# Racing quadcopter drone for hire fleets

**Who needs it**
- Racing centres that hire out drones by the session. Pilots fly by radio and video goggles, and many are beginners.
- Crashes are daily. The centre's own staff mend the craft between heats.

**Goals**
- A quadcopter quick enough to race, which also carries the customer's 80 g action camera on an adhesive mount.
- Staff replace a landing leg, a propeller or a whole rotor arm with hand tools and no soldering.
- Marshals can see its heading at dusk.

**Targets**
- Volume: 3,000 a year.
- Take-off mass: up to 600 g with battery, without the action camera.
- Fits a 380 x 380 x 180 mm case space ready to fly, propellers at any angle, aerials up.
- Thrust: 5 N from each rotor at full throttle. The structure must carry all four at once, or the front pair with the tail held.
- Landing: 30 N upward on any one leg.
- Flight time: 10 minutes of mixed flying, at about 140 W on average.
- Pilot's camera: aimed from level to 30 degrees up, by hand.
- Radio reach: 1 km over open ground.

**Must work with**
- Battery packs of 11.1 V, 2.2 Ah, 105 x 34 x 25 mm, rated 35C.
- Chargers with XT60 and 4-way JST XH plugs.
- 5.8 GHz video goggles and 2.4 GHz control radios.

**Environment**
- Outdoors in dry weather, with grass and grit. Craft wait on the start line in still air.

**Maker**
- A plastics moulder with a small machine shop. Its moulds have two slides at most, and it stocks no carbon-fibre sheet.

# The design

## What the numbers ask

With the action camera the craft weighs at most 680 g. I aim for 555 g bare, 635 g loaded. A loaded hover then takes 0.635 x 9.81 / 4 = 1.6 N a rotor, and full throttle gives 20 / 6.2 = 3.2 times the weight. Test flights must show whether that is quick enough to race.

Two cases size the frame: 5 N on both front rotors with the tail held, and 30 N on one leg.

## Four discs in a 380 mm square

| Option | For | Against |
|---|---|---|
| 180 mm propellers, the largest with 20 mm gaps | less hover power | (180/143)^5 = 3.2 times the inertia if scaled alike, so slower to answer |
| **143 mm propellers, motors 190 x 180 mm apart** | quick response, 37 mm between discs | more power in the hover |

The discs cover 333 x 323 mm.

The pack could hang below, but the bottom plate stands only 19.5 mm off the ground and the pack is 25 mm high. On top it would take the action camera's place. So it slides in from the tail, between side frames 37 mm apart and under a top plate.

## Arms that come off

A one-piece frame would be a blank of about 215 x 211 mm, scrapped for one broken arm. I use four separate arms, 2.5 mm thick, on a 1.5 mm deck. Moulded blocks, 9 mm high, fill the corners between deck and bottom plate.

Two hollow dowels, 3 mm across, locate each arm, and M2 screws hold it. Arms and blocks are turned over for the other side, so each needs one program or one mould.

- **Rear arm:** 5 N x 52 mm over a section of 24.5 x 2.5 mm, at the light bar's notch, is 10 MPa.
- **Front arm:** 5 N x 51.5 mm over 33.6 x 2.5 mm is 7.4 MPa.
- **Rear dowels:** they stand 12.6 mm apart, against 46.7 at the front, so a sideways blow loads them harder. What blow the laminate bears there must be worked out before release; a longer tail block would spread them.

## The deck is the weak piece

Carbon sheet isn't in stock, so the arms and the other plates are phenolic laminate, which breaks in bending at roughly 100 MPa. Capacitor windows leave 24.5 mm of the deck's width. If the deck alone carries the front pair, 10 N x 87 mm over 24.5 x 1.5 mm gives 95 MPa. In laminate almost no margin would be left, and the windows' corners raise the stress further.

So the deck alone is woven carbon, ordered in, which breaks at roughly 500 MPa: even doubled at the corners, 95 MPa comes to 190. A 2.5 mm deck in laminate would bring 95 down to 34 MPa, but it shifts every level above, and 30 N on one leg would still put 209 x 0.36 = 75 MPa into it, before its corners count. Carbon conducts, so each capacitor wears a shrink sleeve, and the leads wear braided sleeves wherever they can rub on the deck: the battery leads from the cable tie out past the tail edge, over which they pay out when the plug is pulled, the rear arms' leads under the side edges, the radio wires in the slots below the fins, the front arms' leads at their notches, the satellite receiver's lead in the front window and the camera's lead at the front edge.

One leg's load still fails the brief. The foot stands 68 mm off the middle, so it also twists the deck: 3 x 30 x 68 / (24.5 x 1.5^2) = 111 MPa of shear if the deck works alone, where woven carbon bears roughly 90. Before release, a loaded frame must show that bottom plate and side frames take enough of that, or the deck must be thicker, which the model doesn't have: 2.5 mm of carbon would bring 111 down to 40 MPa, 80 if the corners double it.

## Turning the propellers

Each propeller sits directly on an open brushless motor. At 2,100 rpm/V the motor gives 60 / (2 pi x 2,100) = 0.0045 N m per ampere.

| | Needed | Available |
|---|---|---|
| Full throttle, 5 N | by estimate 0.059 N m (13 A) at 16,400 rpm | 0.08 N m peak; 23,000 rpm unloaded |
| Loaded hover, 1.6 N | 0.019 N m | 0.063 N m lasting |
| Axial load on the bearings | 5 N | static rating near 110 N |

A stator 4 mm high would last at 0.045 N m, which supports only 5 x 0.045 / 0.059 = 3.8 N. Mine is 6 mm high, so by its length it lasts at 0.045 x 6 / 4 = 0.068 N m, or 15 A, for 6 g more a motor.

The controller allows 18 A, then 14 A (0.063 N m) after two seconds; 12 A would leave 5 x 12 / 13 = 4.6 N. Its transistors have at most 3 milliohms each when hot, so the two in the current's path turn 14^2 x 0.006 = 1.2 W into heat. A run at full throttle must show that motor and controller bear this in the wash.

Friction under a nut could drive the propeller, but on two rotors the drive would unscrew a right-hand nut. A dog with two flats takes the torque instead, and one lock nut suits all four.

## Power and heat

A central four-way controller would gather the heat of all four drives between the plates, out of the wash. Each arm therefore carries its own controller underneath, taped to the arm in the propeller's wash. One keyed three-pole plug joins it to the main board under the deck.

At the peak the craft draws 4 x 18 + 1 = 73 A. The pack gives 35 x 2.2 = 77 A. After two seconds 4 x 14 + 1 = 57 A remain, within the battery plug's 60 A, and each arm's plug is good for 15 A.

## Seeing and being seen

The pilot's camera tilts between rubber friction washers. Its cradle hangs on four soft dampers of 0.4 N/mm each. With about 20 g on them it swings at 45 Hz, well under the rotors' 140 Hz in a hover.

Two control aerials stand in a 90-degree V, so that both never point end-on at the pilot. The video antenna stands clear above the tail. Head lamps are clear, tail lamps smoked, and each arm has a red bar. A satellite receiver sits on the nose.

## Landing

A load of 30 N at the foot, 38 mm out from the leg's head, is held over 7.4 mm of height: 30 x 38 / 7.4 = 154 N of pull in the block's slot. The leg's neck sees 19 MPa in bending. The wings of its head see 77 x 1.15 / (4.5 x 2.4^2 / 6) = 20.5 MPa if half their height bears, and the slot's thicker lips less; moist PA6 yields at roughly 45. Unfilled nylon lets the leg give.

## Materials and processes at 3,000 a year

| Pieces | Material | Process | What it asks of the shape |
|---|---|---|---|
| Plates, arms | phenolic laminate; the deck in woven carbon | routed | inside corners of 1.1 mm radius; no tooling |
| Blocks, side frames, hood, covers, cradles, antenna seat, aerial sockets | PA6-GF30 | injection moulded | draft, thin walls, two slides at most |
| Propellers | PA6-GF30 | injection moulded | parting along the blade edges |
| Legs | PA6 | injection moulded | ribs open to both sides |
| Aerial tubes | PA6 | sawn from tube | straight |
| Tail cowl, satellite case | ASA | injection moulded | draft |
| Antenna housing, lenses, light bars | PC | injection moulded | draft |
| Motor bases, bell caps | aluminium 6061-T6 | turned; caps also milled | round forms |
| Rotor rings | steel S235 | turned from tube | carries the magnets' flux |
| Shafts | stainless 420 | turned, hardened, ground | plain journals |
| Pads | EPDM, foam | die-cut | flat |
| Boards | FR4 | etched, reflowed | controller parts on one side |

The antenna seat uses both slides for its side inserts, so its sloping aerial holes are drilled.

Bought: stators, magnets, 683 bearings, camera, radios, plugs, dowels, inserts and screws.

## Wires, assembly and repair

Battery leads lie in an S between the plates, with a cable tie taking the pull. Radio wires rise inside the hollow side fins.

Motors, controllers and light bars are built onto the arms first. The main board goes on the deck, then blocks, arms and side frames. The roof is lowered on with its radios, legs are pushed in, and the bottom plate closes the body with eight bolts. Aerials and battery follow, and propellers come last.

A leg needs those eight bolts out. A front arm needs eleven screws, a rear arm thirteen. Changing a motor alone still needs soldering.

## Check against the brief

| Target | Verdict |
|---|---|
| 600 g | not shown: 555 g is an estimate, only 45 g under; all pieces, board parts and leads must be added up, and again with any bigger pack |
| 380 x 380 x 180 mm | met: 333 x 323 x 157 mm |
| 5 N a rotor | to be tested: by estimate it takes 13 A or 0.059 N m, and the drives are laid out to last at 14 A or 0.063 N m, which gives 5 x 0.063 / 0.059 = 5.3 N |
| Structure at full thrust | met by the sums: 95 MPa in the carbon deck, 190 if its corners double it, against roughly 500 |
| 30 N on one leg | **missed** in twist: 111 MPa of shear in the deck alone, which bears roughly 90. In bending with the tail held, 30 x 64 / 9.2 = 209 MPa, 418 if the corners double it, against roughly 500; leg and block stay near 20 MPa, against roughly 45 |
| 10 minutes at 140 W | **missed** in practice: 24.4 Wh lasts 10.5 minutes to empty, 8.4 with a fifth kept in the cells. Question for the buyer: is that enough, or may the pack grow to 140 / 6 / 0.8 / 11.1 = 2.63 Ah, and somewhat more to lift its own extra weight, in a new bay that the model doesn't have? |
| 80 g action camera | room met for a mount up to 44 x 30 mm, between the aerials and the roof's taper; landing on one leg as above |
| Camera 0 to 30 degrees | range met, set by turning the lens; friction to be tested |
| 1 km reach; heading at dusk | to be tested; head and tail share one kind of LED and all bars are red, so if the smoked lenses don't mark the tail, it needs red LEDs |
| Repair without soldering | met for leg, propeller and whole arm; whether it fits between heats is to be timed |
| Packs and chargers | met in size and plugs, but every pack needs its own bonded tail cowl, with its leads soldered to the socket there; the buyer must still be asked whether that suits |
| Goggles and control radios | met: 5.8 GHz video transmitter, 2.4 GHz receiver |
| Grass and grit | to be tested: the motors are open, with an air gap of 0.3 mm |
| Still air on the start line | **missed** by the video transmitter, otherwise to be tested; stators and controllers rely on the wash, so motors mustn't be run hard while held. The video transmitter needs a heat spreader, not yet drawn: its free faces alone, at 10 W/m²K, would run (1.5 - 0.2) / (10 x 0.00086) = 151 K above the air |
| 3,000 a year | not shown: the processes suit it, but 12,000 motors with 168,000 glued magnets fall to a small machine shop; hours and cost must be worked out |

The sharp inside corners of hood and tail cowl are further places for cracks to start; they need radii of about 0.6 mm before the moulds are cut.

design.py (build123d, millimetres) builds the pieces and their assembly, and ends with product, the parts list, where each made piece names the folder of its shop programs. Its other words: bodies: what moves as one, the first standing still; joins: how the copies of a body hold; joints: a tree, each at 0 in the pose drawn; stops: copies that meet at the end of a range; cables: drawn only; order: each copy with the way it comes from, and how far; show: about six seconds of the product at work; yearly: how many are made in a year; spec: the ratings, loads, sizes and flows of such a product; drives: what moves each axis; tools: tool points with their payload; balances: it walks, flies, swims or balances. Part 1 of 3:

FILE: design.py
"""Racing quadcopter. x to the right, y toward the nose, z up from the feet."""
import math
from functools import cache

from build123d import *


# ---- Levels and axes
MOTOR_X, MOTOR_Y, BLADE_ANGLE = 95, 90, 44
PLATE_T, ARM_T, BLOCK_H = 1.5, 2.5, 9
BELLY_Z = 19.5
BLOCK_Z = BELLY_Z + PLATE_T
LAMP_Z = BLOCK_Z + BLOCK_H / 2
DECK_Z = BLOCK_Z + BLOCK_H
ARM_Z = DECK_Z + PLATE_T
ARM_TOP = ARM_Z + ARM_T
ROOF_Z = 70
ROOF_TOP = ROOF_Z + PLATE_T
BODY_X, BAY_X = 33, 18.5  # half widths over the lamp blocks and inside the battery bay
WALL, DRAFT, SHUT_DRAFT, ROUT_R = 1.5, 1, 3, 1.1
GLUE_GAP, MOULD_GAP = 0.03, 0.1  # on the diameter of turned seats; on each side of moulded ones

# ---- Frame screws, on the right side
CLEAR_M2, CLEAR_M16, INSERT_M2, INSERT_M16, BOSS_D = 2.2, 1.8, 3, 2.6, 6
BOLT_X, BOLT_L, BOLT_HOLE = 21.2, 20, 6.3
TAIL_BOLT, WAIST_BOLT, NOSE_BOLT, LAMP_BOLT = (BOLT_X, -48), (BOLT_X, -6), (BOLT_X, 49), (17.4, 95.5)
BOLTS = [TAIL_BOLT, WAIST_BOLT, NOSE_BOLT, LAMP_BOLT]
FLANGE_SCREW, SKIRT_SCREW, SKIRT_EAR_R = (23, -60.5), (25.2, -16), 2.3
REAR_DOWELS, FRONT_DOWELS = [TAIL_BOLT, FLANGE_SCREW], [NOSE_BOLT, LAMP_BOLT]
DOWEL, DOWEL_HOLE, DOWEL_SEAT, DOWEL_PRESS = (2.3, 3, 7.5), 3.1, 4, 0.03  # bore, outside, length; two hollow dowels locate block, deck and arm at each corner and take the shear
FIN_SCREW, ROOT_SCREW = (22, -27.5), (28.5, 76)
SIDE_SCREW_Y, SIDE_SCREW_Z = -53, 66
SEAT_SCREW, GPS_SCREWS, GPS_LEAD = (9, -47), [(0, 40), (0, 50)], (0, 45)
PLUG_SLOT = (6.4, 3.4, ROUT_R)  # passes a 4-way Pico-EZmate plug

# ---- Plates and arms: right halves of the outlines
NOSE_EDGE = [(BODY_X, 60.5), (BODY_X, 101.5), (22.5, 101.5), (21.5, 98.5)]
TAIL_EDGE = [(BAY_X, -63.5), (BODY_X, -63.5), (BODY_X, -48.5)]
CAMERA_EDGE = [(14.6, 98.5), (14.6, 92.5), (18.7, 90)]
BELLY_EDGE = [(14, -66), *TAIL_EDGE, (23.7, -43), (23.7, -2), (22.2, 6), (22.2, 43.5), *NOSE_EDGE, (13.5, 98.5), (13.5, 72), (9.5, 68.5)]
BELLY_WINDOWS = [[(4, 55), (14.8, 55), (14.8, 29)], [(2.8, 46), (2.8, -16), (14.7, 14.5)], [(15.8, 4), (4.6, -23), (15.8, -36)]]
TAIL_WINDOW = [(0, -25.2), (-16.2, -44.5), (-16.2, -49.5), (16.2, -49.5), (16.2, -44.5)]
DECK_EDGE = [(16, -56), *TAIL_EDGE, (24.7, -43.5), (24.7, -2), (22.2, 6), (22.2, 43.5), *NOSE_EDGE, *CAMERA_EDGE, (18.7, 69), (15, 66)]
DECK_WINDOW, RISER_SLOT = (0, 53, 24, 14, 5), (20.5, -19, 3.6, 9, ROUT_R)  # x, y, width, length, corner radius
ROOF_R, ROOF_CENTRE_Y = 18.7, -55
ROOF_EDGE = [(ROOF_R, ROOF_CENTRE_Y), (ROOF_R, -8), (15, 14), (12, 31.5), (9.5, 34), (9.5, 53.5)]
PAD_R, SHAFT_HOLE, LEAD_SLOT_R, LEAD_SLOT = 12.5, 7, 11.5, (3.2, 6)
REAR_ARM = [(8, -24.3), (8, -60), (16, -60), (BAY_X, -68), (34, -68), (34, -62.3), (44.8, -62.3), (76, -83.7), (84.8, -96.8), (95, -90), (103.4, -81.1), (86, -62.5), (42.7, -24.3)]
FRONT_ARM = [(10, 43), (28, 43), (43.5, 75.2), (88, 75.4), (95, 90), (91.5, 102), (84.5, 100.4), (50, 108.8), (42, 108.8), (36, 101.5), (22.5, 101.5), (21.5, 98.5), *CAMERA_EDGE, (18.7, 66), (10, 60)]
FRONT_PAD = [(88, 75.4), (101.5, 78.8), (MOTOR_X + PAD_R, MOTOR_Y)]

# ---- Under each arm: place, heading and screw span of the controller cover; place and heading of the light bar; heading of the motor leads
FRONT = dict(y=MOTOR_Y, esc=(37.2, 85.6), heading=0, span=38.7, bar=(65.1, 105.1), bar_heading=-13.7, leads=188)
REAR = dict(y=-MOTOR_Y, esc=(38.2, -37.2), heading=-39, span=47.5, bar=(60.2, -72.9), bar_heading=145.5, leads=132)
CORNERS = [(-1, FRONT), (1, FRONT), (1, REAR), (-1, REAR)]  # rotors 1 to 4
EAR_IN, EAR_OUT, EAR_R, TAB_W, TAB_H, ESC_WALL = 8.2, 5.8, 2.9, 15.4, 4.2, 1
HUMP_FROM, HUMP_BACK, HUMP_W, HUMP_H, RIB_PITCH = 7, 8, (19.2, 16), 5, 2
ESC_EDGE = [(-20.6, 4.9), (-16.1, 4.9), (-16.1, 6.4), (-11.2, 6.4), (-10.3, 7.3), (-0.5, 7.3), (0.4, 6.4), (16.8, 6.4)]  # half of the driver board
ESC_T, ESC_R, ESC_BOARD_BACK, TAPE_T, BAR_NOTCH_BACK, ESC_MOUTH, TONGUE_ROOM = 1, 0.6, 19.7, 0.3, 11, 7.2, 10.4
BAR_L, BAR_OUT, BAR_IN, BAR_BEVEL, BAR_WALL, BAR_SLOT, BAR_NOTCH, STRIP = 29, 0.6, 4.2, 1.2, 1, ARM_T + 0.3, 2.1, (24, 1.5, 2.3)

# ---- Legs: x outward from the block, z up
LEG_W, FOOT_PAD, FOOT_PAD_R, LEG_Y = 10, (18, 8, 0.5), 1, {MOTOR_Y: 66.3, -MOTOR_Y: -55.3}
LEG_TOP, LEG_KNEE, LEG_RIB_Z, HEEL_X, INSTEP_X, TOE_X, TOE_Z = 31.2, 15.8, 16.8, 25.5, 39.2, 45.2, 2.6
LEG_RIB, LEG_WEB, LEG_NODE_X = 1.3, 1.4, 19
NECK_W, NECK_R, T_WALL, T_HEAD, T_PLAY = 4.4, 0.4, 2.6, (2.4, 8.6), 0.1  # the T-head and the wall that it hooks behind
T_RIB, T_POCKET = 1.8, 9  # a rib on each side of the T-head's pocket ties that wall to the inner one
CRUSH, CRUSH_R, CRUSH_Y = 0.04, 0.6, 3.3  # six ribs in the block, and the two plates, each press so far into the leg

# ---- Lamp blocks; barrel rows are y, half width, half height
LAMP_X, LAMP_HOLE, LEAD_IN = 27.7, 4, 0.3  # the hole passes a 2-way Pico-EZmate plug
TAIL_BLOCK = [*TAIL_EDGE, (23.7, -43.5), (BAY_X, -44.5)]
HEAD_BLOCK = [(18.2, 46.5), (23.2, 45.5), *NOSE_EDGE, *CAMERA_EDGE, (18.7, 72), (24.4, 68.5), (24.4, 59), (18.2, 52.5)]
TAIL_ROOM = [(20, LEG_Y[-MOTOR_Y] - T_POCKET / 2), (BODY_X - T_WALL, LEG_Y[-MOTOR_Y] - T_POCKET / 2), (BODY_X - T_WALL, -49.3), (23.4, -45.2), (20, -45.9)]
HEAD_ROOM = [(19.7, 47.8), (22.5, 47.2), (BODY_X - T_WALL, 60), (BODY_X - T_WALL, 99.9), (23.6, 99.9), (22.6, 97), (20.2, 96), (20.2, 72.9), (25.9, 69.4), (25.9, 58.4), (19.7, 51.9)]
TAIL_BARREL = [(-62.5, 5, 4.1), (-64, 6.4, 4.4), (-68.3, 8, 5.8), (-71.5, 9.2, 7.5), (-73.5, 9, 7.8), (-76, 7.8, 7.6)]
HEAD_BARREL = [(100.5, 5, 4.1), (102, 7.6, 4.4), (105, 11, 6), (108.5, 12.5, 7.8), (110.5, 12.5, 8.2), (112.5, 11.4, 8)]
TAIL_LENS, HEAD_LENS, LENS_T, LENS_DOME = (6.6, 6.6), (10.2, 6.8), 1.4, 1
SPOT_L, SPOT_D, LAMP_LEDGE, GATE_FLAT = 6, (5.4, 10.6), 0.8, 0.32
TAIL_NOTCH, HEAD_INLET, HEAD_NOTCH, NOTCH_H = (19, -55, 5, 4), (21.1, 71, 6.4, 6), (BODY_X, 85, 10, 9), 3  # cable ways; x, y, width, length

# ---- Side frames
FIN_TIP, FIN_NOSE, FIN_LOW = (34.2, -32, 51.2), (26.5, 1.5, 51.2), (30, -24.5, ARM_TOP)
FIN_BACK, FIN_TOP, FIN_FRONT_Y = (BAY_X + WALL, -51, ROOF_Z), (BAY_X + WALL, -9, ROOF_Z), 6
SIDE_EDGE = [(-52, ARM_TOP), (6.5, ARM_TOP), (6.5, 56), (13, 66), (13, ROOF_Z), (-56, ROOF_Z), (-56, 63.5), (-46, 52), (-52, 50)]
POST, SHELF_Z = [(BAY_X, -60), (19.3, -60), (21.8, -53.5), (21.8, -36), (BAY_X, -36)], 51
FLANGE_X, FLANGE_Y, LUG_W, LUG_H, BOLT_BOSS_H = 26.2, (-68, -27), 5.6, 4.2, 7.5
LIP_W, LIP_H, GUTTER_END = 0.8, 1.1, -51  # ahead of the bolt's boss the flange is as high as its lip
BAY_LEAD_IN = 2  # guides the cowl into the bay
LEDGE = [(BAY_X, -6), (BAY_X, 13), (15.5, 13), (15.5, 0)]

# ---- Nose hood
HOOD_WALL, HOOD_TOP, HOOD_BACK_Y, HOOD_LEAN, PLATFORM_Y = 1.2, ROOF_TOP + 1.2, 59.3, 2.1, 32
HOOD_SIDE, HOOD_ROOF, HOOD_FRONT_Y = [(12.2, HOOD_TOP), (21.5, 42)], [(55, HOOD_TOP), (103, 42)], 105
HOOD_GUSSET = [(50, ROOF_TOP), (60, 60.5)]
SHOULDER_X, SHOULDER_Z, SHOULDER_Y, SHOULDER_TOP_Y = (27, 32.3), (42, 36.3), (59.5, 101), (68, 93)
LENS_NOTCH = [(15.5, 107), (9.3, 99), (9.3, 88)]
BULKHEAD_Y, BUMPER, BUMPER_Z = 56.3, (22, 22, 3), 47  # the pack's front stop and its foam pad
BULKHEAD = [(2.3, 60.6), (2.3, BULKHEAD_Y), (11.5, BULKHEAD_Y), (15.2, 61.4), (20.6, 62.4), (20.6, 63.6), (14.5, 62.5), (10.9, 57.5), (3.5, 57.5), (3.5, 61.8)]  # with a channel for the GPS lead

# ---- Battery and tail cowl
PACK, PACK_Y, PACK_Z = (34, 105, 25), -52, ARM_TOP + 0.5
PACK_PAD, FOAM_T, FOAM_R = [(7.5, -48), (7.5, -3), (12, 0), (12, 27), (7.5, 30), (7.5, 42)], 3, 2  # right half; it carries the pack between the rear arms
STRAP_Y, STRAP_W, STRAP_T = 21, 16, 1
MAIN_LEAD_D, TIE_Y, TIE, TIE_HOLE, TIE_WINDOW = 2.2, -37, (2.5, 1), 2.8, (8.4, 5)  # a cable tie takes the pull on the battery leads
COWL_Y, COWL_X, COWL_WALL, COWL_Z, COWL_CUT = (-68.7, -40), BAY_X - 0.2, 1.3, (ARM_TOP + 0.2, ROOF_Z - 0.3), (-57, 61)
COWL_FOOT = [(0, -68.4), (5, -66.6), (8.4, -63), (13, -54.5), (16.9, -46), (17.8, -40)]
COWL_RIM = [(0, -72.8), (7, -71.4), (12.6, -67.6), (16.5, -61.7), (17.8, -54), (18.2, -40)]
RECESS_D, GRIP, GRIP_Z = 3, (28, 9), 40.5
XT60_Y, XT60_Z, PLUG_L, BOOT, SLEEVE = -65.3, 52.7, 8.5, (9.4, 5.6, 3.4), (2.6, 6)  # plug and socket meet at XT60_Y
XT60, XT60_KEY, SHROUD_WALL, SOCKET_L, NOSE_L, CUP, PIN_PITCH, PIN_D = (15.5, 8.1), 2.3, 1, 8, 7.5, (4.2, 4), 7.2, 3.5  # XT60
BALANCE_PLUG, BALANCE_Y = (12.3, 7.5, 4.1), -61.7  # 4-way JST XH, parked half its length in a pocket over the socket's sleeve
SOCKET_BACK, BALANCE_Z = XT60_Y + SOCKET_L, XT60_Z + XT60[1] / 2 + 2 * MOULD_GAP + COWL_WALL

# ---- Antennas and satellite receiver
MUSHROOM_Y, SMA_HOLE, SMA_HOLE_FLAT, SMA_D = -57, 6.5, 6, 6.35
MUSHROOM_Z, BAND_Z, CAP_Z, CROWN_Z, BAND_R, CAP_R, CROWN_R, RADOME_WALL, STEM_D = 77, 79.3, 82.3, 88.5, 15.3, 16, 9.3, 1.2, 8
RADOME_LIP = BAND_R - RADOME_WALL - MOULD_GAP
WHIP_Y, WHIP_APEX_Z, WHIP_ANGLE, WHIP_REACH, WHIP_D, WHIP_WALL = -34, 69, 45, 123.8, 2, 0.5
SOCKET_FROM, SOCKET_TO, SOCKET_D, SOCKET_BORE_L, SPIGOT, COAX_HOLE = 13, 30.8, 4.3, 10, (3.6, 3.5), 1.4
SEAT_EDGE = [(5.5, -51), (6.5, -56.3), (BAY_X - 0.05, -56.3), (BAY_X - 0.05, -49.5), (13.5, -43), (13.5, -29)]
VEE_X, VEE_W, SEAT_LUG = 11.5, 6.6, (5, 6, 7)
GPS_Y, GPS_Z, GPS_CASE, GPS_BUMP, GPS_FOOT, GPS_WALL = 45.2, 75, (21.8, 23.8, 7), (16.6, 20.2, 3), (11, 16), 1.1
GPS_SLOTS = [(6.2, 80, 6, 1.2), (-5.6, 79.4, 4, 1)]  # x, z, width, height of the status windows
VTX, VTX_Y, RX, RX_Y = (22, 20, 5), -17, (16, 20, 4), 8

# ---- Camera and its cradle
CAMERA_Y, CAMERA_Z, CAMERA, TILT = 80.5, 33, (25, 17, 22), 30
LENS_NECK, LENS_RING, LENS_FLARE, LENS_SCREWS = (14, 17.5), (16.5, 29.5), 3, (5.8, -5.8)  # neck and ring: diameter, reach from the pivot
WASHER = (2, 6, 0.7)  # rubber, squeezed between camera and cheek
DAMPERS, DAMPER_D, DAMPER_NECK, DAMPER_BORE, DAMPER_LIP = [(25.5, 92), (19, 63.5)], 9.4, 7, 5, 1.2
DAMPER_BULGE, DAMPER_WALL = 11, 0.5  # 0.4 N/mm each, so that the camera swings at 45 Hz, under the rotors' 140 Hz in a hover
CRADLE_Z, CRADLE_T, CRADLE_EYE = 13, 2, 11.6
CRADLE_EDGE = [(23, 57.8), (29.5, 66.5), (29.5, 92), (21.3, 92), (21.3, 70), (19, 67.5), (8.6, 67.5), (8.6, 71.9)]
CHEEK_X, CHEEK_T, CHEEK_Z, CHEEK_Y, BACK_Y, BACK_X, BACK_TOP = 13, 1.9, (23, 37), 85, (70, 71.9), (8.6, 9), 30.85

# ---- Main board and its cradle
BOARD, BOARD_Y = (35, 78, 1), 13.5
BOARD_HOLES, SPACER, SPACER_SPIGOT, SPACER_HOLE = [(10, -6), (10, 33)], (4.35, 6), (2.8, 1.4), 3  # it hangs from the deck on four soldered M2 spacers
BOARD_TOP = DECK_Z - SPACER[1]  # so that a USB Micro-B plug, 8.5 thick, goes in between the plates
BOARD_Z = BOARD_TOP - BOARD[2]
BOARD_REAR, BOARD_FRONT = BOARD_Y - BOARD[1] / 2, BOARD_Y + BOARD[1] / 2
RAIL_W, RAIL_T, FLOORS, FLOOR_T = 4.5, 1.3, [(-14.5, -3.5), (33, 41.5)], 0.8
BATTERY_PADS = [(3.3, -6.6), (-3.3, -6.6)]  # plus, minus
CANS, CAN_WINDOW = [(-2.6, 1.2), (4.6, 1.2), (11.8, 1.8), (0, 33.1)], 7.6  # the polymer capacitors stand under windows in the deck
BOOT_BUTTON = (13.8, 20)  # pressed with a pin through the deck
ARM_SOCKET_X, ARM_SOCKET_INSET, ARM_PLUG_L = 9.7, 13.7, 13  # the middle pin of each arm's socket
MR30, MR30_BODY, MR30_NOSE_L, MR30_PITCH, MR30_PIN, MR30_PEG = (11.5, 5.2), (3, 8), 6.1, 3.5, 1.9, (6.5, 5, 1)  # MR30PW
SOCKET_INSET, SIGNAL_PITCH = 3.1, 1.2  # Pico-EZmate sockets, under the board's ends
TAIL_SOCKET_X, HEAD_SOCKET_X, GPS_SOCKET_X, CAMERA_SOCKET_X, RISER_SOCKET_Y = 7.5, 13.6, 0, 7.2, -21.4

# ---- Wire pads of a motor driver board, as x, y, length and width; they are surface pads, so that nothing stands through toward the arm
FEED_PADS = [(-18.3, -2.95, 3.6, 2.7), (-17.9, 0.55, 4.4, 2.9), (-18.8, 3.3, 2.6, 1.2)]  # minus, plus, throttle
PHASE_PADS = [(14.9, y, 3, 2.9) for y in (3.5, 0, -3.5)]
BAR_PADS = [(-14.8, y, 1.6, 0.9) for y in (5.4, 4)]  # plus, minus

# ---- Motor: z from the top of the arm
BELL_D, RING_ID, RING_Z, RIM_Z, SPIGOT_Z = 26, 24.4, (3, 11.3), 11.9, 10.3
CONE_R, SEAT_R, SEAT_Z, DISH_R, DISH_Z = 11.4, 3.5, 16.3, (5.8, 11.6), 13.6
DOG_D, DOG_FLATS, DOG_H, DOG_PLAY = 5.6, 4.6, 1.2, 0.03  # it centres and drives the propeller, a push fit
WINDOWS, WINDOW, WINDOW_R = 6, [(4.4, -1), (10.7, -4.2), (10.7, 4.2), (4.4, 1)], 1.05
FOOT_D, FOOT_T, FOOT_SCREW_R = 16.6, 2.5, 6  # 12 mm cross, to clear the lower bearing
FOOT_HOLE_PLACES = [(FOOT_SCREW_R, 0), (0, FOOT_SCREW_R), (-FOOT_SCREW_R, 0), (0, -FOOT_SCREW_R)]
COLUMN_D, COLLAR_D, COLUMN_BORE, BEARING, SHIM = 9, 9.6, 6, (3, 7, 3), (4.2, 0.5)  # bearing 683
COLUMN_H, BEARING_SEAT = DISH_Z - SHIM[1], BEARING[1] - 0.01  # N7
STATOR_D, STATOR_Z, STATOR_H, SLOTS, TOOTH_W, YOKE_R, SHOE_R = 21, 4.1, 6, 12, 1.4, 5.7, 9.7
POLES, AIR_GAP, MAGNET_ARC, MAGNET_Z, MAGNET_H = 14, 0.3, 20, 3.8, 6.5
SHAFT_D, SHAFT_FOOT, CLIP_D, CLIP_T, CLIP_GROOVE, PRESS = 3, -2, 2.3, 0.6, 0.65, 0.03  # E-clip DIN 6799
JOURNAL_D = BEARING[0] - 0.01  # ground h6, a slip fit in the 683 bearings, so that no force passes through their balls as the bell goes in
NUT_FLATS, NUT_FLANGE, NUT_H, THREAD_PITCH, THREAD_L = 4, (6, 0.5), 3, 0.5, 4.1  # M3; the nut has flats for a spanner
HUB_D, HUB_H = 8, 2.8
HUB_TOP = SEAT_Z + HUB_H
SHAFT_TOP = HUB_TOP + NUT_H + THREAD_PITCH

# ---- Propeller, 5.6 x 4.5 in. Root stations: radius, leading edge y and z, trailing edge y and z (z from the hub's seat), thickness
BLADE_ROOT = [(0, 3.3, 1.5, -3.3, 1.5, 1.8), (4, 4.1, 1.9, -3.6, 1.2, 1.7), (9, 5.6, 2.9, -4.6, 0, 1.6), (16, 7, 4, -6.2, -1.7, 1.6), (28, 7.5, 4.5, -6.7, -2.6, 1.5)]
# Outer stations: radius, leading edge y, trailing edge y and z, thickness; the leading edge lies on the helix
BLADE_OUTER = [(42, 7.2, -6.2, -2.2, 1.4), (54, 6.6, -5.6, -1.7, 1.3), (62, 5.9, -5.3, -1.7, 1.2), (67, 3.9, -4.9, -1.8, 1.1), (70, 0.2, -4.7, -1.9, 1.1), (71.4, -3, -4.6, -1.9, 1.1)]
PITCH, CAMBER, EDGE_LAND, EDGE_BEVEL = 114, 0.03, 0.6, 0.15
BLADE = BLADE_ROOT + [(r, ly, tz + (ly - ty) * PITCH / (2 * math.pi * r), ty, tz, t) for r, ly, ty, tz, t in BLADE_OUTER]

ABOVE, BELOW = (Align.CENTER, Align.CENTER, Align.MIN), (Align.CENTER, Align.CENTER, Align.MAX)


# ---------------------------------------------------------------- helpers
def both(*points):
    """Each point and its twin on the left."""
    return [(side * p[0], *p[1:]) for p in points for side in (1, -1)]


def whole(half):
    """A closed outline from its right half."""
    return [*half, *((-x, y) for x, y in reversed(half) if x)]


def outline(points, mode=Mode.ADD):
    """A polygon through the points, whichever way round they run."""
    area = sum(a[0] * b[1] - b[0] * a[1] for a, b in zip(points, [*points[1:], points[0]]))
    return Polygon(*(points if area > 0 else points[::-1]), align=None, mode=mode)


def rounded(points, radius):
    with BuildSketch(mode=Mode.PRIVATE) as sketch:
        outline(points)
        fillet(sketch.vertices(), radius)
    return sketch.sketch


def round_inside_corners(sketch, radius):
    """Gives every inside corner of the outline the router's radius."""
    face = sketch.sketch_local.face()
    around = [Vector(0.05, 0).rotate(Axis.Z, 10 * k + 3) for k in range(36)]
    inside = [v for v in face.outer_wire().vertices() if sum(face.is_inside(Vector(v) + step) for step in around) > 19]
    fillet(inside, radius)


def holes(points, diameter):
    with Locations(*points):
        Circle(diameter / 2, mode=Mode.SUBTRACT)


def turned(profile):
    """A solid of revolution about z from (radius, z) points."""
    with BuildPart(mode=Mode.PRIVATE) as part:
        with BuildSketch(Plane.XZ):
            outline(profile)
        revolve(axis=Axis.Z)
    return part.part


def facet(a, b, c, inside):
    """The plane through three points, facing away from a point inside."""
    normal = (Vector(b) - Vector(a)).cross(Vector(c) - Vector(a)).normalized()
    return Plane(a, z_dir=normal if normal.dot(Vector(inside) - Vector(a)) < 0 else -normal)


def faceted(planes, low, high, inset=0):
    """The box from low to high, cut back to each plane, or to a wall's thickness behind it."""
    with BuildPart(mode=Mode.PRIVATE) as part:
        with Locations(low):
            Box(*(Vector(high) - Vector(low)), align=Align.MIN)
        for plane in planes:
            split(bisect_by=plane.offset(-inset), keep=Keep.BOTTOM)
    return part.part


def sided(side, point, heading=0, z=0):
    """A place on the right side, or its twin on the left, for a piece that is symmetric about its own x axis."""
    return Location((side * point[0], point[1], z), (0, 0, heading if side > 0 else 180 - heading))


def flipped(side, z):
    """Arms and lamp blocks are turned over for the left side."""
    return Location((0, 0, z), (0, 0 if side > 0 else 180, 0))


def ears(span):
    return [(0, EAR_IN), (0, -EAR_IN), (span, EAR_OUT), (span, -EAR_OUT)]


# ---------------------------------------------------------------- routed plates
def make_bottom_plate():
    with BuildPart() as part:
        with BuildSketch() as plan:
            outline(whole(BELLY_EDGE))
            round_inside_corners(plan, ROUT_R)
            for window in [TAIL_WINDOW, *BELLY_WINDOWS, *([(-x, y) for x, y in w] for w in BELLY_WINDOWS)]:
                add(rounded(window, ROUT_R), mode=Mode.SUBTRACT)
            holes(both(*BOLTS), CLEAR_M2)
            holes(both(*DAMPERS), DAMPER_NECK)
        extrude(amount=PLATE_T)
    return part.part


def make_deck():
    with BuildPart() as part:
        with BuildSketch() as plan:
            outline(whole(DECK_EDGE))
            with Locations(*both(SKIRT_SCREW)):
                Circle(SKIRT_EAR_R)
            with Locations(*both(HEAD_NOTCH[:2])):
                Rectangle(*HEAD_NOTCH[2:], mode=Mode.SUBTRACT)  # the front arms' cables rise here
            round_inside_corners(plan, ROUT_R)
            row = ((CANS[0][0] + CANS[2][0]) / 2, (CANS[0][1] + CANS[2][1]) / 2, CANS[2][0] - CANS[0][0] + CAN_WINDOW, CANS[2][1] - CANS[0][1] + CAN_WINDOW, 3)
            for x, y, *size in [DECK_WINDOW, row, *both(RISER_SLOT, (PACK[0] / 2 + 1, STRAP_Y, 2.4, STRAP_W + 3, ROUT_R))]:
                with Locations((x, y)):
                    RectangleRounded(*size, mode=Mode.SUBTRACT)
            holes(CANS[3:], CAN_WINDOW)
            holes(both(*REAR_DOWELS, *FRONT_DOWELS), DOWEL_HOLE)
            holes([*both(WAIST_BOLT, FIN_SCREW, SKIRT_SCREW, ROOT_SCREW, *BOARD_HOLES), BOOT_BUTTON], CLEAR_M2)
            holes(both((MAIN_LEAD_D + TIE[1] / 2, TIE_Y)), TIE_HOLE)
        extrude(amount=PLATE_T)
    return part.part


def sma_hole():
    """The D-hole of an SMA bulkhead socket."""
    with BuildSketch(mode=Mode.PRIVATE) as hole:
        Circle(SMA_HOLE / 2)
        split(bisect_by=Plane.XZ.offset(SMA_HOLE_FLAT - SMA_HOLE / 2), keep=Keep.BOTTOM)
        fillet(hole.vertices().group_by(Axis.Y)[0], ROUT_R)
    return hole.sketch


def make_top_plate():
    with BuildPart() as part:
        with BuildSketch() as plan:
            outline(whole(ROOF_EDGE))
            with Locations((0, ROOF_CENTRE_Y)):
                Circle(ROOF_R)
            round_inside_corners(plan, ROUT_R)
            with Locations((0, WHIP_Y)):
                RectangleRounded(2 * VEE_X + 1.4, VEE_W + 1.4, ROUT_R, mode=Mode.SUBTRACT)
            with Locations((0, MUSHROOM_Y)):
                add(sma_hole(), mode=Mode.SUBTRACT)
            holes([*both(SEAT_SCREW), *GPS_SCREWS], CLEAR_M2)
            with Locations(GPS_LEAD):
                RectangleRounded(*PLUG_SLOT, mode=Mode.SUBTRACT)
        extrude(amount=PLATE_T)
    return part.part


def arm_features(plan, end, dowels, root_screw):
    """Motor pad, light bar notch and holes, alike on both kinds of arm."""
    with Locations((MOTOR_X, end["y"])):
        Circle(PAD_R)
    with Locations(Location(end["bar"], end["bar_heading"])):
        RectangleRounded(BAR_L + 0.4, 2 * BAR_NOTCH, ROUT_R, mode=Mode.SUBTRACT)
    round_inside_corners(plan, ROUT_R)
    with Locations((MOTOR_X, end["y"])):
        Circle(SHAFT_HOLE / 2, mode=Mode.SUBTRACT)
        with PolarLocations(FOOT_SCREW_R, 4):
            Circle(CLEAR_M2 / 2, mode=Mode.SUBTRACT)
        with PolarLocations(LEAD_SLOT_R, 1, end["leads"]):
            RectangleRounded(*LEAD_SLOT, ROUT_R, mode=Mode.SUBTRACT)
    with Locations(Location(end["esc"], end["heading"])):
        holes(ears(end["span"]), CLEAR_M16)
    holes(dowels, DOWEL_HOLE)
    holes([root_screw], CLEAR_M2)


def make_front_arm():
    with BuildPart() as part:
        with BuildSketch() as plan:
            outline(FRONT_ARM)
            with BuildLine():
                ThreePointArc(*FRONT_PAD)
                Polyline(FRONT_PAD[-1], (MOTOR_X, MOTOR_Y), FRONT_PAD[0])
            make_face()
            arm_features(plan, FRONT, FRONT_DOWELS, ROOT_SCREW)
        extrude(amount=ARM_T / 2, both=True)
    return part.part


def make_rear_arm():
    with BuildPart() as part:
        with BuildSketch() as plan:
            outline(REAR_ARM)
            arm_features(plan, REAR, REAR_DOWELS, FIN_SCREW)
        extrude(amount=ARM_T / 2, both=True)
    return part.part


# ---------------------------------------------------------------- legs and lamp blocks
T_FACE = -T_WALL - 3 * T_PLAY  # the T-head's outer face, from the leg's root


def make_leg():
    sole, high = FOOT_PAD[2], BLOCK_H + 2 * CRUSH
    side = [(0, LEG_KNEE), (HEEL_X, sole), (TOE_X, sole), (TOE_X, TOE_Z), (INSTEP_X, TOE_Z), (0, LEG_TOP)]
    with BuildSketch() as bays:
        outline([(0, LEG_KNEE), (HEEL_X, sole), (INSTEP_X + 2.5, sole), (0, LEG_TOP)])
        offset(amount=-LEG_RIB, kind=Kind.INTERSECTION)
        with Locations((0, LEG_RIB_Z)):
            Rectangle(2 * TOE_X, LEG_RIB, mode=Mode.SUBTRACT)
        half = LEG_RIB / 2
        outline([(LEG_NODE_X - 2 * half, LEG_RIB_Z), (HEEL_X - 2 * half, sole), (HEEL_X + 0.1, sole), (LEG_NODE_X + 0.1, LEG_RIB_Z)], Mode.SUBTRACT)
        fillet(bays.vertices(), 0.4)
    with BuildPart() as part:
        with BuildSketch(Plane.XZ):
            outline(side)
        extrude(amount=LEG_W / 2, both=True, taper=DRAFT)
        for way in (1, -1):
            with BuildSketch(Plane.XZ.offset(way * LEG_W / 2)):
                add(bays.sketch)
            extrude(amount=-way * (LEG_W - LEG_WEB) / 2, taper=DRAFT, mode=Mode.SUBTRACT)
        with BuildSketch(Plane.XZ) as head:
            with Locations((T_FACE - T_HEAD[0] / 2, LAMP_Z)):
                Rectangle(T_HEAD[0], BLOCK_H)
            chamfer(head.vertices(), LEAD_IN)
        extrude(amount=T_HEAD[1] / 2, both=True, taper=DRAFT)
        with BuildSketch(Plane.XY.offset(LAMP_Z)) as neck:
            with Locations((T_FACE / 2, 0)):
                Rectangle(4 * T_PLAY - T_FACE, NECK_W + 2 * NECK_R)
            with Locations(*((T_FACE / 2, end * (NECK_W / 2 + NECK_R)) for end in (1, -1))):
                SlotOverall(T_PLAY - T_FACE, 2 * NECK_R, mode=Mode.SUBTRACT)
        extrude(amount=high / 2, both=True)
    return part.part


def make_foot_pad():
    with BuildPart() as part:
        with BuildSketch():
            RectangleRounded(*FOOT_PAD[:2], FOOT_PAD_R)
        extrude(amount=FOOT_PAD[2])
    return part.part


def across_lamp(y):
    return Plane((LAMP_X, y, 0), x_dir=(1, 0, 0), z_dir=(0, -1, 0))


@cache
def lamp_bore(mouth, lens):
    """Lens seat, cone and wire hole of a lamp barrel that ends at y = mouth."""
    back = -math.copysign(1, mouth)
    with BuildPart(mode=Mode.PRIVATE) as bore:
        with BuildSketch(across_lamp(mouth)):
            Ellipse(lens[0] + MOULD_GAP, lens[1] + MOULD_GAP)
        extrude(amount=LENS_T, dir=(0, back, 0))
        for deep, wider in ((0, LEAD_IN), (LEAD_IN, 0)):
            with BuildSketch(across_lamp(mouth + back * deep)):
                Ellipse(lens[0] + MOULD_GAP + wider, lens[1] + MOULD_GAP + wider)
        loft()
        with BuildSketch(across_lamp(mouth + back * LENS_T)):
            Ellipse(lens[0] - LAMP_LEDGE, lens[1] - LAMP_LEDGE)
        with BuildSketch(across_lamp(mouth + back * (LENS_T + SPOT_L + 0.1))):
            Ellipse(lens[0] / 2 + 0.2, SPOT_D[0] / 2 + 0.3)
        loft()
        with BuildSketch(across_lamp(mouth + back * (LENS_T + SPOT_L))):
            Circle(LAMP_HOLE / 2)
        extrude(amount=9, dir=(0, back, 0))
    return bore.part


def crush_ribs(leg_y):
    """Their places: behind the T-slot's lips, outside them, and in the slot."""
    root, drawn = BODY_X + T_PLAY, CRUSH_Y * math.tan(math.radians(DRAFT))
    reach = CRUSH_R - CRUSH
    half = [(root + T_FACE - drawn + reach, CRUSH_Y), (root + drawn - reach, CRUSH_Y), (BODY_X - T_WALL / 2, NECK_W / 2 + reach)]
    return [(x, leg_y + end * y) for x, y in half for end in (1, -1)]


def lamp_block(edge, room, barrel, lens, leg_y, ribs, notches, screws):
    """An open frame between the plates, with its lamp barrel. It is symmetric about z = 0."""
    top = BLOCK_H / 2
    with BuildPart() as part:
        with BuildSketch():
            outline(edge)
        extrude(amount=top, both=True, taper=DRAFT)
        for y, wide, high in barrel:
            with BuildSketch(across_lamp(y)):
                Ellipse(wide, high)
        loft(ruled=True)
        for way in (1, -1):
            with BuildSketch(Plane.XY.offset(way * top)):
                outline(room)
                holes(screws, BOSS_D - 0.6)
                with Locations(*((BODY_X, leg_y + end * (T_POCKET + T_RIB) / 2) for end in ribs)):
                    Rectangle(BODY_X, T_RIB, mode=Mode.SUBTRACT)
                with Locations((BODY_X, leg_y)):
                    Rectangle(3 * T_WALL, NECK_W + 4 * T_PLAY)
            extrude(amount=-way * top, taper=DRAFT, mode=Mode.SUBTRACT)
            for x, y, *size in notches:
                with Locations((x, y, way * top)):
                    Box(*size, 2 * NOTCH_H, mode=Mode.SUBTRACT)
        with Locations(*crush_ribs(leg_y)):
            add(turned([(0, -top), (CRUSH_R / 2, -top), (CRUSH_R, 1 - top), (CRUSH_R, top - 1), (CRUSH_R / 2, top), (0, top)]))
        add(lamp_bore(barrel[-1][0], lens), mode=Mode.SUBTRACT)
        seat, clear = (DOWEL[1] - DOWEL_PRESS) / 2, CLEAR_M2 / 2 + MOULD_GAP
        upper = [(clear, top - DOWEL_SEAT), (seat, top - DOWEL_SEAT), (seat, top - LEAD_IN), (seat + LEAD_IN, top), (0, top)]
        with Locations(*screws):
            add(turned([*((r, -z) for r, z in upper[::-1]), *upper]), mode=Mode.SUBTRACT)  # a dowel's or an insert's seat in each face
    return part.part


def make_tail_block():
    """Its rear wall is the T-slot's second rib."""
    return lamp_block(TAIL_BLOCK, TAIL_ROOM, TAIL_BARREL, TAIL_LENS, LEG_Y[-MOTOR_Y], [1], [TAIL_NOTCH], REAR_DOWELS)


def make_head_block():
    return lamp_block(HEAD_BLOCK, HEAD_ROOM, HEAD_BARREL, HEAD_LENS, LEG_Y[MOTOR_Y], [1, -1], [HEAD_INLET, HEAD_NOTCH], [*FRONT_DOWELS, ROOT_SCREW])


def lens(size):
    with BuildPart() as part:
        with BuildSketch():
            Ellipse(*size)
        extrude(amount=LENS_T)
        for share in (0.95, 0.75, 0.5, 0.2):
            with BuildSketch(Plane.XY.offset(LENS_T + LENS_DOME * (1 - (share / 0.95) ** 2))):
                Ellipse(size[0] * share, size[1] * share)
        loft()
        split(bisect_by=Plane.YZ.offset(size[0] - GATE_FLAT), keep=Keep.BOTTOM)
    return part.part


def make_tail_lens():
    return lens(TAIL_LENS)


def make_head_lens():
    return lens(HEAD_LENS)


# ---------------------------------------------------------------- under the arms
@cache
def cover_skin(span):
    """The outside of a controller cover, open side down on z = 0."""
    with BuildPart(mode=Mode.PRIVATE) as skin:
        with BuildSketch():
            with Locations((span / 2, 0)):
                Rectangle(span, TAB_W)
            with Locations((0, 0)):
                SlotCenterToCenter(2 * EAR_IN, 2 * EAR_R, rotation=90)
            with Locations((span, 0)):
                SlotCenterToCenter(2 * EAR_OUT + 0.4, 2 * EAR_R, rotation=90)
        extrude(amount=TAB_H, taper=SHUT_DRAFT)
        with BuildSketch():
            outline([(HUMP_FROM, -HUMP_W[0] / 2), (span - HUMP_BACK, -HUMP_W[1] / 2), (span - HUMP_BACK, HUMP_W[1] / 2), (HUMP_FROM, HUMP_W[0] / 2)])
        extrude(amount=HUMP_H, taper=SHUT_DRAFT)
    return skin.part


def controller_cover(span):
    with BuildPart() as part:
        add(cover_skin(span))
        with BuildSketch(Plane.XY.offset(TAB_H)):
            for x, length in ((HUMP_FROM / 2 - 0.9, HUMP_FROM + 2.4), (span - HUMP_BACK + 1.8, 4.4)):
                with Locations((x, 0)), GridLocations(1, RIB_PITCH, 1, 6):
                    Rectangle(length, RIB_PITCH / 2)
        extrude(amount=0.5)
        with BuildSketch():
            with Locations((span / 2, 0)):
                Rectangle(span - 2 * EAR_R + 0.6, TAB_W - 2 * ESC_WALL - 0.2)
                Rectangle(span + 4 * EAR_R, ESC_MOUTH)
            with Locations((EAR_R, 0)):
                Rectangle(2 * (2 * EAR_R - ESC_WALL - MOULD_GAP), TONGUE_ROOM)
        extrude(amount=TAB_H - ESC_WALL, mode=Mode.SUBTRACT)
        with BuildSketch():
            near, far = HUMP_FROM + ESC_WALL, span - HUMP_BACK - ESC_WALL
            outline([(near, ESC_WALL - HUMP_W[0] / 2), (far, ESC_WALL - HUMP_W[1] / 2), (far, HUMP_W[1] / 2 - ESC_WALL), (near, HUMP_W[0] / 2 - ESC_WALL)])
        extrude(amount=HUMP_H - ESC_WALL, taper=SHUT_DRAFT, mode=Mode.SUBTRACT)
        with Locations((span - BAR_NOTCH_BACK, 0)):
            Box(2.4, 2 * HUMP_W[0], HUMP_H - ESC_WALL - 0.1, align=ABOVE, mode=Mode.SUBTRACT)  # way for the light bar's lead
        with Locations(*ears(span)):
            Cylinder(INSERT_M16 / 2, TAB_H, align=ABOVE, mode=Mode.SUBTRACT)
    return part.part


def make_front_cover():
    return controller_cover(FRONT["span"])


def make_rear_cover():
    return controller_cover(REAR["span"])


def controller_sheet(thick):
    """The driver board's outline: a tongue for the feed wires, and wings under the cover's hump."""
    with BuildPart() as part:
        with BuildSketch():
            add(rounded([*ESC_EDGE, *((x, -y) for x, y in ESC_EDGE[::-1])], ESC_R))
        extrude(amount=thick)
    return part.part


def make_controller_board():
    return controller_sheet(ESC_T)


@cache
def bar_skin():
    with BuildPart(mode=Mode.PRIVATE) as skin:
        for deep in (0, BAR_IN + BAR_OUT):
            ends, sides = (2 * deep * math.tan(math.radians(draft)) for draft in (SHUT_DRAFT, DRAFT / 2))
            with BuildSketch(Plane.XZ.offset(BAR_IN - deep)):
                Rectangle(BAR_L - ends, BAR_SLOT + 2 * BAR_WALL - sides)
        loft()
        chamfer(skin.faces().sort_by(Axis.Y)[-1].edges(), 0.4)
    return skin.part


def make_light_bar():
    """A channel over the arm's edge: x along it, y outward."""
    with BuildPart() as part:
        add(bar_skin())
        with BuildSketch(Plane.XZ.offset(BAR_IN)):
            Rectangle(BAR_L + 2, BAR_SLOT)
        extrude(amount=BAR_NOTCH - ROUT_R - BAR_IN, taper=DRAFT / 2, mode=Mode.SUBTRACT)
        with BuildSketch(Plane.XZ.offset(BAR_NOTCH - ROUT_R)):
            Rectangle(STRIP[0] + 2, BAR_SLOT - 0.1)
        extrude(amount=BAR_WALL - BAR_OUT - BAR_NOTCH + ROUT_R, mode=Mode.SUBTRACT)
        with Locations((0, -BAR_IN, -ARM_T / 2)):
            Box(2.4, 6, 3 * BAR_WALL, mode=Mode.SUBTRACT)  # lead notch
        with BuildSketch():
            with Locations(*both((BAR_L / 2, -BAR_IN))):
                RegularPolygon(BAR_BEVEL, 4)
        extrude(amount=BAR_SLOT, both=True, mode=Mode.SUBTRACT)
    return part.part


# ---------------------------------------------------------------- body mouldings
@cache
def fin(inset=0):
    inside = (BAY_X, -25, 50)
    planes = [facet(*points, inside) for points in (
        (FIN_BACK, FIN_TIP, FIN_TOP), (FIN_TIP, FIN_NOSE, FIN_TOP), (FIN_BACK, FIN_LOW, FIN_TIP), (FIN_TIP, FIN_LOW, FIN_NOSE),
        (FIN_NOSE, (BAY_X + WALL, FIN_FRONT_Y, ARM_TOP), (BAY_X + WALL, FIN_FRONT_Y, ROOF_Z)))]
    return faceted(planes, (BAY_X + WALL - 0.5 - 2 * inset, -60, ARM_TOP), (40, 20, ROOF_Z), inset)


@cache
def fin_room():
    with BuildPart(mode=Mode.PRIVATE) as room:
        add(fin(WALL))
        split(bisect_by=Plane((BAY_X, 0, ROOF_Z - WALL), z_dir=(0.03, 0, 1)), keep=Keep.BOTTOM)
    return room.part


def side_holes():
    """The upright holes of a side frame: place, diameter, bottom and top."""
    through = ARM_TOP + LUG_H + 0.25
    return [(FLANGE_SCREW, CLEAR_M2, ARM_TOP, ARM_TOP + WALL + 0.1), (TAIL_BOLT, INSERT_M2, ARM_TOP, ARM_TOP + BOLT_HOLE),
            (FIN_SCREW, INSERT_M2, ARM_TOP, through), *((place, INSERT_M2, ARM_Z, through) for place in (SKIRT_SCREW, WAIST_BOLT))]


@cache
def flange_gutter():
    """The room inside the flange's lip, open toward the tail."""
    with BuildPart(mode=Mode.PRIVATE) as gutter:
        with BuildSketch(Plane.XZ.offset(-FLANGE_SCREW[1])) as section:
            with Locations((FLANGE_X - LIP_W, ARM_TOP + WALL)):
                Rectangle(FLANGE_X - BAY_X, 2 * LIP_H, align=(Align.MAX, Align.MIN))
        for reach, taper in ((FLANGE_SCREW[1] - FLANGE_Y[0], -DRAFT / 2), (FLANGE_SCREW[1] - GUTTER_END, DRAFT / 2)):
            extrude(section.sketch, amount=reach, taper=taper)
    return gutter.part


@cache
def make_right_frame():
    inner = Plane.YZ.offset(BAY_X)
    with BuildPart() as part:
        with BuildSketch(inner):
            with Locations((sum(FLANGE_Y) / 2, ARM_TOP)):
                Rectangle(FLANGE_Y[1] - FLANGE_Y[0], 2 * (WALL + LIP_H))
        extrude(amount=FLANGE_X - BAY_X, taper=DRAFT)
        add(flange_gutter(), mode=Mode.SUBTRACT)
        with BuildSketch(Plane.XY.offset(ARM_TOP)):
            with Locations((BAY_X, FLANGE_Y[0])):
                RegularPolygon(BAY_LEAD_IN, 4)
        extrude(amount=WALL + LIP_H, mode=Mode.SUBTRACT)
        with BuildSketch(inner):
            outline(SIDE_EDGE)
        extrude(amount=WALL)
        add(fin())
        with BuildSketch(Plane.XY.offset(ARM_TOP)):
            outline(POST)
        extrude(amount=SHELF_Z - ARM_TOP)
        add(fin_room(), mode=Mode.SUBTRACT)
        for (x, y), high in ((TAIL_BOLT, BOLT_BOSS_H), (FIN_SCREW, LUG_H), (WAIST_BOLT, LUG_H)):
            with BuildSketch(inner):
                with Locations((y, ARM_TOP)):
                    Rectangle(LUG_W, 2 * high)
            extrude(amount=x + LUG_W / 2 - BAY_X, taper=DRAFT)
        for _, y in (FIN_SCREW, SKIRT_SCREW, WAIST_BOLT):
            with BuildSketch(inner):
                with Locations((y, ARM_TOP)):
                    Rectangle(LUG_W + 0.1, 2 * LUG_H + 0.1)
            add(extrude(amount=FIN_TIP[0] - BAY_X, taper=-DRAFT, mode=Mode.PRIVATE) & fin(WALL / 2))
        split(bisect_by=Plane.XY.offset(ARM_TOP), keep=Keep.TOP)
        with Locations((*WAIST_BOLT, ARM_Z), (*SKIRT_SCREW, ARM_Z)):
            Cylinder(BOLT_X - BAY_X - 0.1, ARM_T, align=ABOVE)
        with BuildSketch(Plane.XY.offset(ROOF_Z)):
            outline(LEDGE)
        extrude(amount=-WALL)
        for place, diameter, bottom, top in side_holes():
            with Locations((*place, bottom)):
                Cylinder(diameter / 2, top - bottom, align=ABOVE, mode=Mode.SUBTRACT)
        with BuildSketch(inner):
            with Locations((SIDE_SCREW_Y, SIDE_SCREW_Z)):
                Circle(CLEAR_M2 / 2)
        extrude(amount=WALL, mode=Mode.SUBTRACT)
    return part.part


def make_left_frame():
    with BuildPart() as part:
        add(mirror(make_right_frame(), about=Plane.YZ, mode=Mode.PRIVATE))
    return part.part


def sloped(axis, a, b, inside=(0, 75, 45)):
    """The facet that shows as the line a to b when seen along the axis "x" or "y"."""
    lift = (lambda p, t: (t, *p)) if axis == "x" else (lambda p, t: (p[0], t, p[1]))
    return facet(lift(a, 0), lift(b, 0), lift(a, 1), inside)


def twins(*planes):
    return [Plane((side * p.origin.X, p.origin.Y, p.origin.Z), z_dir=(side * p.z_dir.X, p.z_dir.Y, p.z_dir.Z)) for p in planes for side in (1, -1)]


@cache
def hood_body(inset=0, back=HOOD_BACK_Y):
    planes = [*twins(sloped("y", *HOOD_SIDE)), sloped("x", *HOOD_ROOF), sloped("x", (HOOD_FRONT_Y, ARM_TOP), (HOOD_FRONT_Y - 1, 42)),
              Plane.XY.offset(HOOD_TOP), sloped("x", (back, ARM_TOP), (back + HOOD_LEAN, HOOD_TOP))]
    return faceted(planes, (-40, 20, ARM_TOP), (40, 110, 80), inset)


@cache
def hood_shoulders(inset=0):
    (x0, x1), (z0, z1), (y0, y1), (t0, t1) = SHOULDER_X, SHOULDER_Z, SHOULDER_Y, SHOULDER_TOP_Y
    planes = [*twins(sloped("y", (x0, z0), (x1 - 0.1, z1)), sloped("y", (x1, ARM_TOP), (x1 - 0.1, z1)), facet((x0, y0, ARM_TOP), (x1, t0, ARM_TOP), (x0 - 1, t0 - 2, z0), (0, 80, 36))),
              sloped("x", (y0, ARM_TOP), (t0 - 2, z0)), sloped("x", (y1, ARM_TOP), (t1 + 2, z0)), Plane.XY.offset(z0)]
    return faceted(planes, (-40, 50, ARM_TOP), (40, 110, 50), inset)


@cache
def hood_brow():
    """The platform under the satellite receiver and the gussets that carry it."""
    with BuildPart(mode=Mode.PRIVATE) as brow:
        with BuildSketch(Plane.YZ):
            outline([(PLATFORM_Y, HOOD_TOP), (PLATFORM_Y, ROOF_TOP), *HOOD_GUSSET, (HOOD_BACK_Y + 3, HOOD_GUSSET[1][1]), (HOOD_BACK_Y + 3, HOOD_TOP)])
        extrude(amount=BAY_X, both=True)
        add(hood_body(0, PLATFORM_Y - 3), mode=Mode.INTERSECT)
    return brow.part

def make_nose_hood():
    with BuildPart() as part:
        add([hood_body(), hood_shoulders(), hood_brow()])
        add(hood_body(HOOD_WALL, PLATFORM_Y - 4), mode=Mode.SUBTRACT)
        add(hood_shoulders(HOOD_WALL), mode=Mode.SUBTRACT)
        with BuildSketch(Plane.XY.offset(ARM_TOP)):
            outline(whole(LENS_NOTCH))
        extrude(amount=20, taper=DRAFT, mode=Mode.SUBTRACT)
        with BuildSketch(Plane.XY.offset(ARM_TOP)):
            outline(whole(BULKHEAD))
        add(extrude(amount=HOOD_TOP - ARM_TOP, taper=-DRAFT / 2, mode=Mode.PRIVATE) & hood_body(HOOD_WALL / 2, PLATFORM_Y - 4))
        with BuildSketch(Plane.XY.offset(ARM_TOP)):
            with Locations(*both(NOSE_BOLT)):
                Circle(BOSS_D / 2)
        extrude(amount=BOLT_BOSS_H, taper=DRAFT)
        with BuildSketch(Plane.XY.offset(ARM_TOP)):
            for side in (1, -1):
                outline([(side * x, y) for x, y in ((BOLT_X - 1, NOSE_BOLT[1]), (BOLT_X + 1.2, NOSE_BOLT[1]), (23.6, HOOD_BACK_Y + 1), (21.4, HOOD_BACK_Y + 1))])
        extrude(amount=BOLT_BOSS_H - 1.5, taper=DRAFT)
        with BuildSketch(Plane.XY.offset(ARM_TOP)):
            with Locations(*both(LAMP_BOLT)):
                Circle(BOSS_D / 2 - 0.3)
        add(extrude(amount=16, taper=-DRAFT, mode=Mode.PRIVATE) & hood_body(HOOD_WALL / 2))
        for bolt, depth in ((NOSE_BOLT, BOLT_HOLE), (LAMP_BOLT, 8.5)):
            with Locations(*both((*bolt, ARM_TOP))):
                Cylinder(INSERT_M2 / 2, depth, align=ABOVE, mode=Mode.SUBTRACT)
        with BuildSketch(Plane.XY.offset(ROOF_TOP)):
            with Locations(*GPS_SCREWS):
                Circle(CLEAR_M2 / 2)
            with Locations(GPS_LEAD):
                RectangleRounded(*PLUG_SLOT)
        extrude(amount=HOOD_WALL, mode=Mode.SUBTRACT)
    return part.part


@cache
def cowl_bow(inset=0):
    """The cowl's round upper part, solid, or the room inside it."""
    with BuildPart(mode=Mode.PRIVATE) as bow:
        for half, z in ((COWL_FOOT, SHELF_Z - 0.6), (COWL_RIM, COWL_Z[1])):
            points = [(x * (1 - inset / COWL_X), y + inset * (y < COWL_Y[1])) for x, y in half]
            with BuildSketch(Plane.XY.offset(z)):
                with BuildLine():
                    curve = Spline(*((-x, y) for x, y in points[:0:-1]), *points)
                    Line(curve @ 1, curve @ 0)
                make_face()
        loft(ruled=True)
        if inset:
            split(bisect_by=Plane((0, COWL_Y[1], SHELF_Z - 0.1), z_dir=(0, 0.012, 1)), keep=Keep.TOP)
        else:
            split(bisect_by=Plane((0, COWL_CUT[0], COWL_Z[1] - 0.05), z_dir=(0, -0.055, 1)), keep=Keep.BOTTOM)
    return bow.part


def cowl_section(y, inset=0):
    with BuildSketch(Plane.XZ.offset(-y), mode=Mode.PRIVATE) as section:
        with Locations((0, (COWL_Z[0] + SHELF_Z + 0.3) / 2)):
            Rectangle(2 * (COWL_X - inset), SHELF_Z + 0.3 - COWL_Z[0] - 2 * inset)
    return section.sketch


@cache
def cowl_skin():
    with BuildPart(mode=Mode.PRIVATE) as skin:
        extrude(cowl_section(PACK_Y), amount=PACK_Y - COWL_Y[0], taper=0.6)
        add(cowl_bow())
        split(bisect_by=Plane.XZ.offset(-PACK_Y), keep=Keep.TOP)
        with BuildSketch(Plane.XZ.offset(-COWL_Y[0])):
            with Locations((0, (COWL_Z[0] + SHELF_Z + 0.3) / 2)):
                RectangleRounded(2 * COWL_X - 2.8, SHELF_Z - COWL_Z[0] - 2.5, 1)
            with Locations((0, GRIP_Z + 0.9)):
                RectangleRounded(*GRIP, 3, mode=Mode.SUBTRACT)
        extrude(amount=-RECESS_D, taper=DRAFT, mode=Mode.SUBTRACT)
    return skin.part


@cache
def socket_room(wall=0):
    """The XT60 socket's seat, from its shoulder toward the tail, or the sleeve round it."""
    with BuildPart(mode=Mode.PRIVATE) as room:
        with BuildSketch(Plane.XZ.offset(-SOCKET_BACK - wall)):
            with Locations((0, XT60_Z)):
                Rectangle(*(size + 2 * (MOULD_GAP + wall) for size in XT60))
        extrude(amount=2 * SOCKET_L, taper=-DRAFT / 2)
    return room.part


def balance_pocket(wall=0):
    with BuildPart(mode=Mode.PRIVATE) as pocket:
        with BuildSketch(Plane.XZ.offset(-BALANCE_Y)):
            with Locations((0, BALANCE_Z + BALANCE_PLUG[2] / 2)):
                Rectangle(BALANCE_PLUG[0] + 2 * wall, BALANCE_PLUG[2] + 2 * wall)
        extrude(amount=2 * SOCKET_L, taper=-DRAFT / 2 if wall else DRAFT / 2)
    return pocket.part


def make_tail_cowl():
    """The battery's end cap. The XT60 socket is bonded into a sleeve, and a shoulder behind it takes the push of the plug."""
    with BuildPart() as part:
        add(cowl_skin())
        extrude(cowl_section(PACK_Y, COWL_WALL), amount=PACK_Y - COWL_Y[0] - RECESS_D - COWL_WALL, taper=0.6, mode=Mode.SUBTRACT)
        add(cowl_bow(COWL_WALL + 0.2), mode=Mode.SUBTRACT)
        with BuildSketch(Plane.XZ.offset(-COWL_Y[0] - COWL_WALL)):
            with Locations((0, GRIP_Z + 0.9)):
                RectangleRounded(GRIP[0] - 2 * COWL_WALL, GRIP[1] - 2 * COWL_WALL, 3 - COWL_WALL)
        extrude(amount=-RECESS_D, mode=Mode.SUBTRACT)
        with BuildSketch(Plane.YZ):
            outline([(PACK_Y, ROOF_TOP), (COWL_CUT[0], ROOF_TOP), (COWL_CUT[0], COWL_CUT[1] + 1), (PACK_Y, COWL_CUT[1] - 1)])
        extrude(amount=BAY_X, both=True, mode=Mode.SUBTRACT)
        add([balance_pocket(COWL_WALL) & cowl_skin(), socket_room(COWL_WALL) & cowl_skin()])
        add([balance_pocket() & cowl_bow(COWL_WALL + 0.2), socket_room()], mode=Mode.SUBTRACT)
        with BuildSketch(Plane.XZ.offset(-SOCKET_BACK)):
            with Locations((0, XT60_Z - 0.2)):
                Rectangle(PIN_PITCH + CUP[0] + 1, CUP[0] + 1.4)  # way for the solder cups
        extrude(amount=SOCKET_BACK - PACK_Y, taper=-DRAFT, mode=Mode.SUBTRACT)
        with BuildSketch(Plane.XZ.offset(-PACK_Y)):
            with Locations(*both((COWL_X - COWL_WALL / 2, (COWL_Z[0] + SHELF_Z + 0.3) / 2))):
                Rectangle(COWL_WALL, SHELF_Z + 0.3 - COWL_Z[0])
        extrude(amount=PACK_Y - COWL_Y[1], taper=DRAFT / 2)  # the tongues that are bonded to the pack
        chamfer(part.edges().filter_by(Axis.X).group_by(Axis.Y)[-1], BAY_LEAD_IN)
    return part.part


def whip_plane(side, reach):
    """Square to a whip, so far from the apex of the V."""
    way = Vector(side * math.sin(math.radians(WHIP_ANGLE)), 0, math.cos(math.radians(WHIP_ANGLE)))
    return Plane(Vector(0, WHIP_Y, WHIP_APEX_Z) + way * reach, x_dir=(0, 1, 0), z_dir=way)


@cache
def vee_room():
    with BuildPart(mode=Mode.PRIVATE) as room:
        with BuildSketch(Plane.XY.offset(ROOF_Z - WALL)):
            with Locations((0, WHIP_Y)):
                Rectangle(2 * (VEE_X - WALL), VEE_W - 2 * WALL)
        extrude(amount=9.5, taper=DRAFT)
        for side in (1, -1):
            split(bisect_by=whip_plane(side, SOCKET_FROM - SPIGOT[1]), keep=Keep.BOTTOM)
    return room.part


@cache
def antenna_seat_moulding():
    with BuildPart() as part:
        with BuildSketch(Plane.XY.offset(ROOF_Z)):
            with Locations((0, WHIP_Y)):
                Rectangle(2 * VEE_X, VEE_W)
        extrude(amount=10.5, taper=DRAFT)
        for side in (1, -1):
            split(bisect_by=whip_plane(side, SOCKET_FROM), keep=Keep.BOTTOM)
        with BuildSketch(Plane.XY.offset(ROOF_Z)):
            outline(whole(SEAT_EDGE))
        extrude(amount=-WALL)
        with BuildSketch(Plane.XY.offset(ROOF_Z - WALL)):
            with Locations(*both((SEAT_EDGE[2][0] - SEAT_LUG[0] / 2, SIDE_SCREW_Y))):
                Rectangle(*SEAT_LUG[:2])
        extrude(amount=WALL - SEAT_LUG[2], taper=DRAFT / 2)
        with Locations(*both((*SEAT_SCREW, ROOF_Z))):
            Cylinder(BOSS_D / 2, LUG_H, align=BELOW)
            Cylinder(INSERT_M2 / 2, LUG_H, align=BELOW, mode=Mode.SUBTRACT)
        add(vee_room(), mode=Mode.SUBTRACT)
        with Locations((0, SIDE_SCREW_Y, SIDE_SCREW_Z)):
            Cylinder(INSERT_M2 / 2, 2 * BAY_X, rotation=(0, 90, 0), mode=Mode.SUBTRACT)
    return part.part


def make_antenna_seat():
    with BuildPart() as part:
        add(antenna_seat_moulding())
        with Locations(whip_plane(1, SOCKET_FROM), whip_plane(-1, SOCKET_FROM)):
            Cylinder(SPIGOT[0] / 2, SPIGOT[1] + 0.3, align=BELOW, mode=Mode.SUBTRACT)
    return part.part


def make_whip_socket():
    length = SOCKET_TO - SOCKET_FROM
    spigot, bore, coax, floor = SPIGOT[0] / 2 - MOULD_GAP, WHIP_D / 2 + GLUE_GAP / 2, COAX_HOLE / 2, length - SOCKET_BORE_L
    with BuildPart() as part:
        add(turned([(coax + 0.05, -SPIGOT[1]), (spigot - 0.3, -SPIGOT[1]), (spigot, 0.5 - SPIGOT[1]), (spigot, 0), (SOCKET_D / 2, 0), (SOCKET_D / 2 - 0.2, length),
                    (bore + 0.2, length), (bore + 0.09, length - 0.4), (bore, floor), (coax + 0.08, floor), (coax, 0)]))
    return part.part


WHIP_FROM = SOCKET_TO - SOCKET_BORE_L


def make_whip_tube():
    with BuildPart() as part:
        with BuildSketch():
            Circle(WHIP_D / 2)
            Circle(WHIP_D / 2 - WHIP_WALL, mode=Mode.SUBTRACT)
        extrude(amount=round(WHIP_REACH - WHIP_FROM))
    return part.part
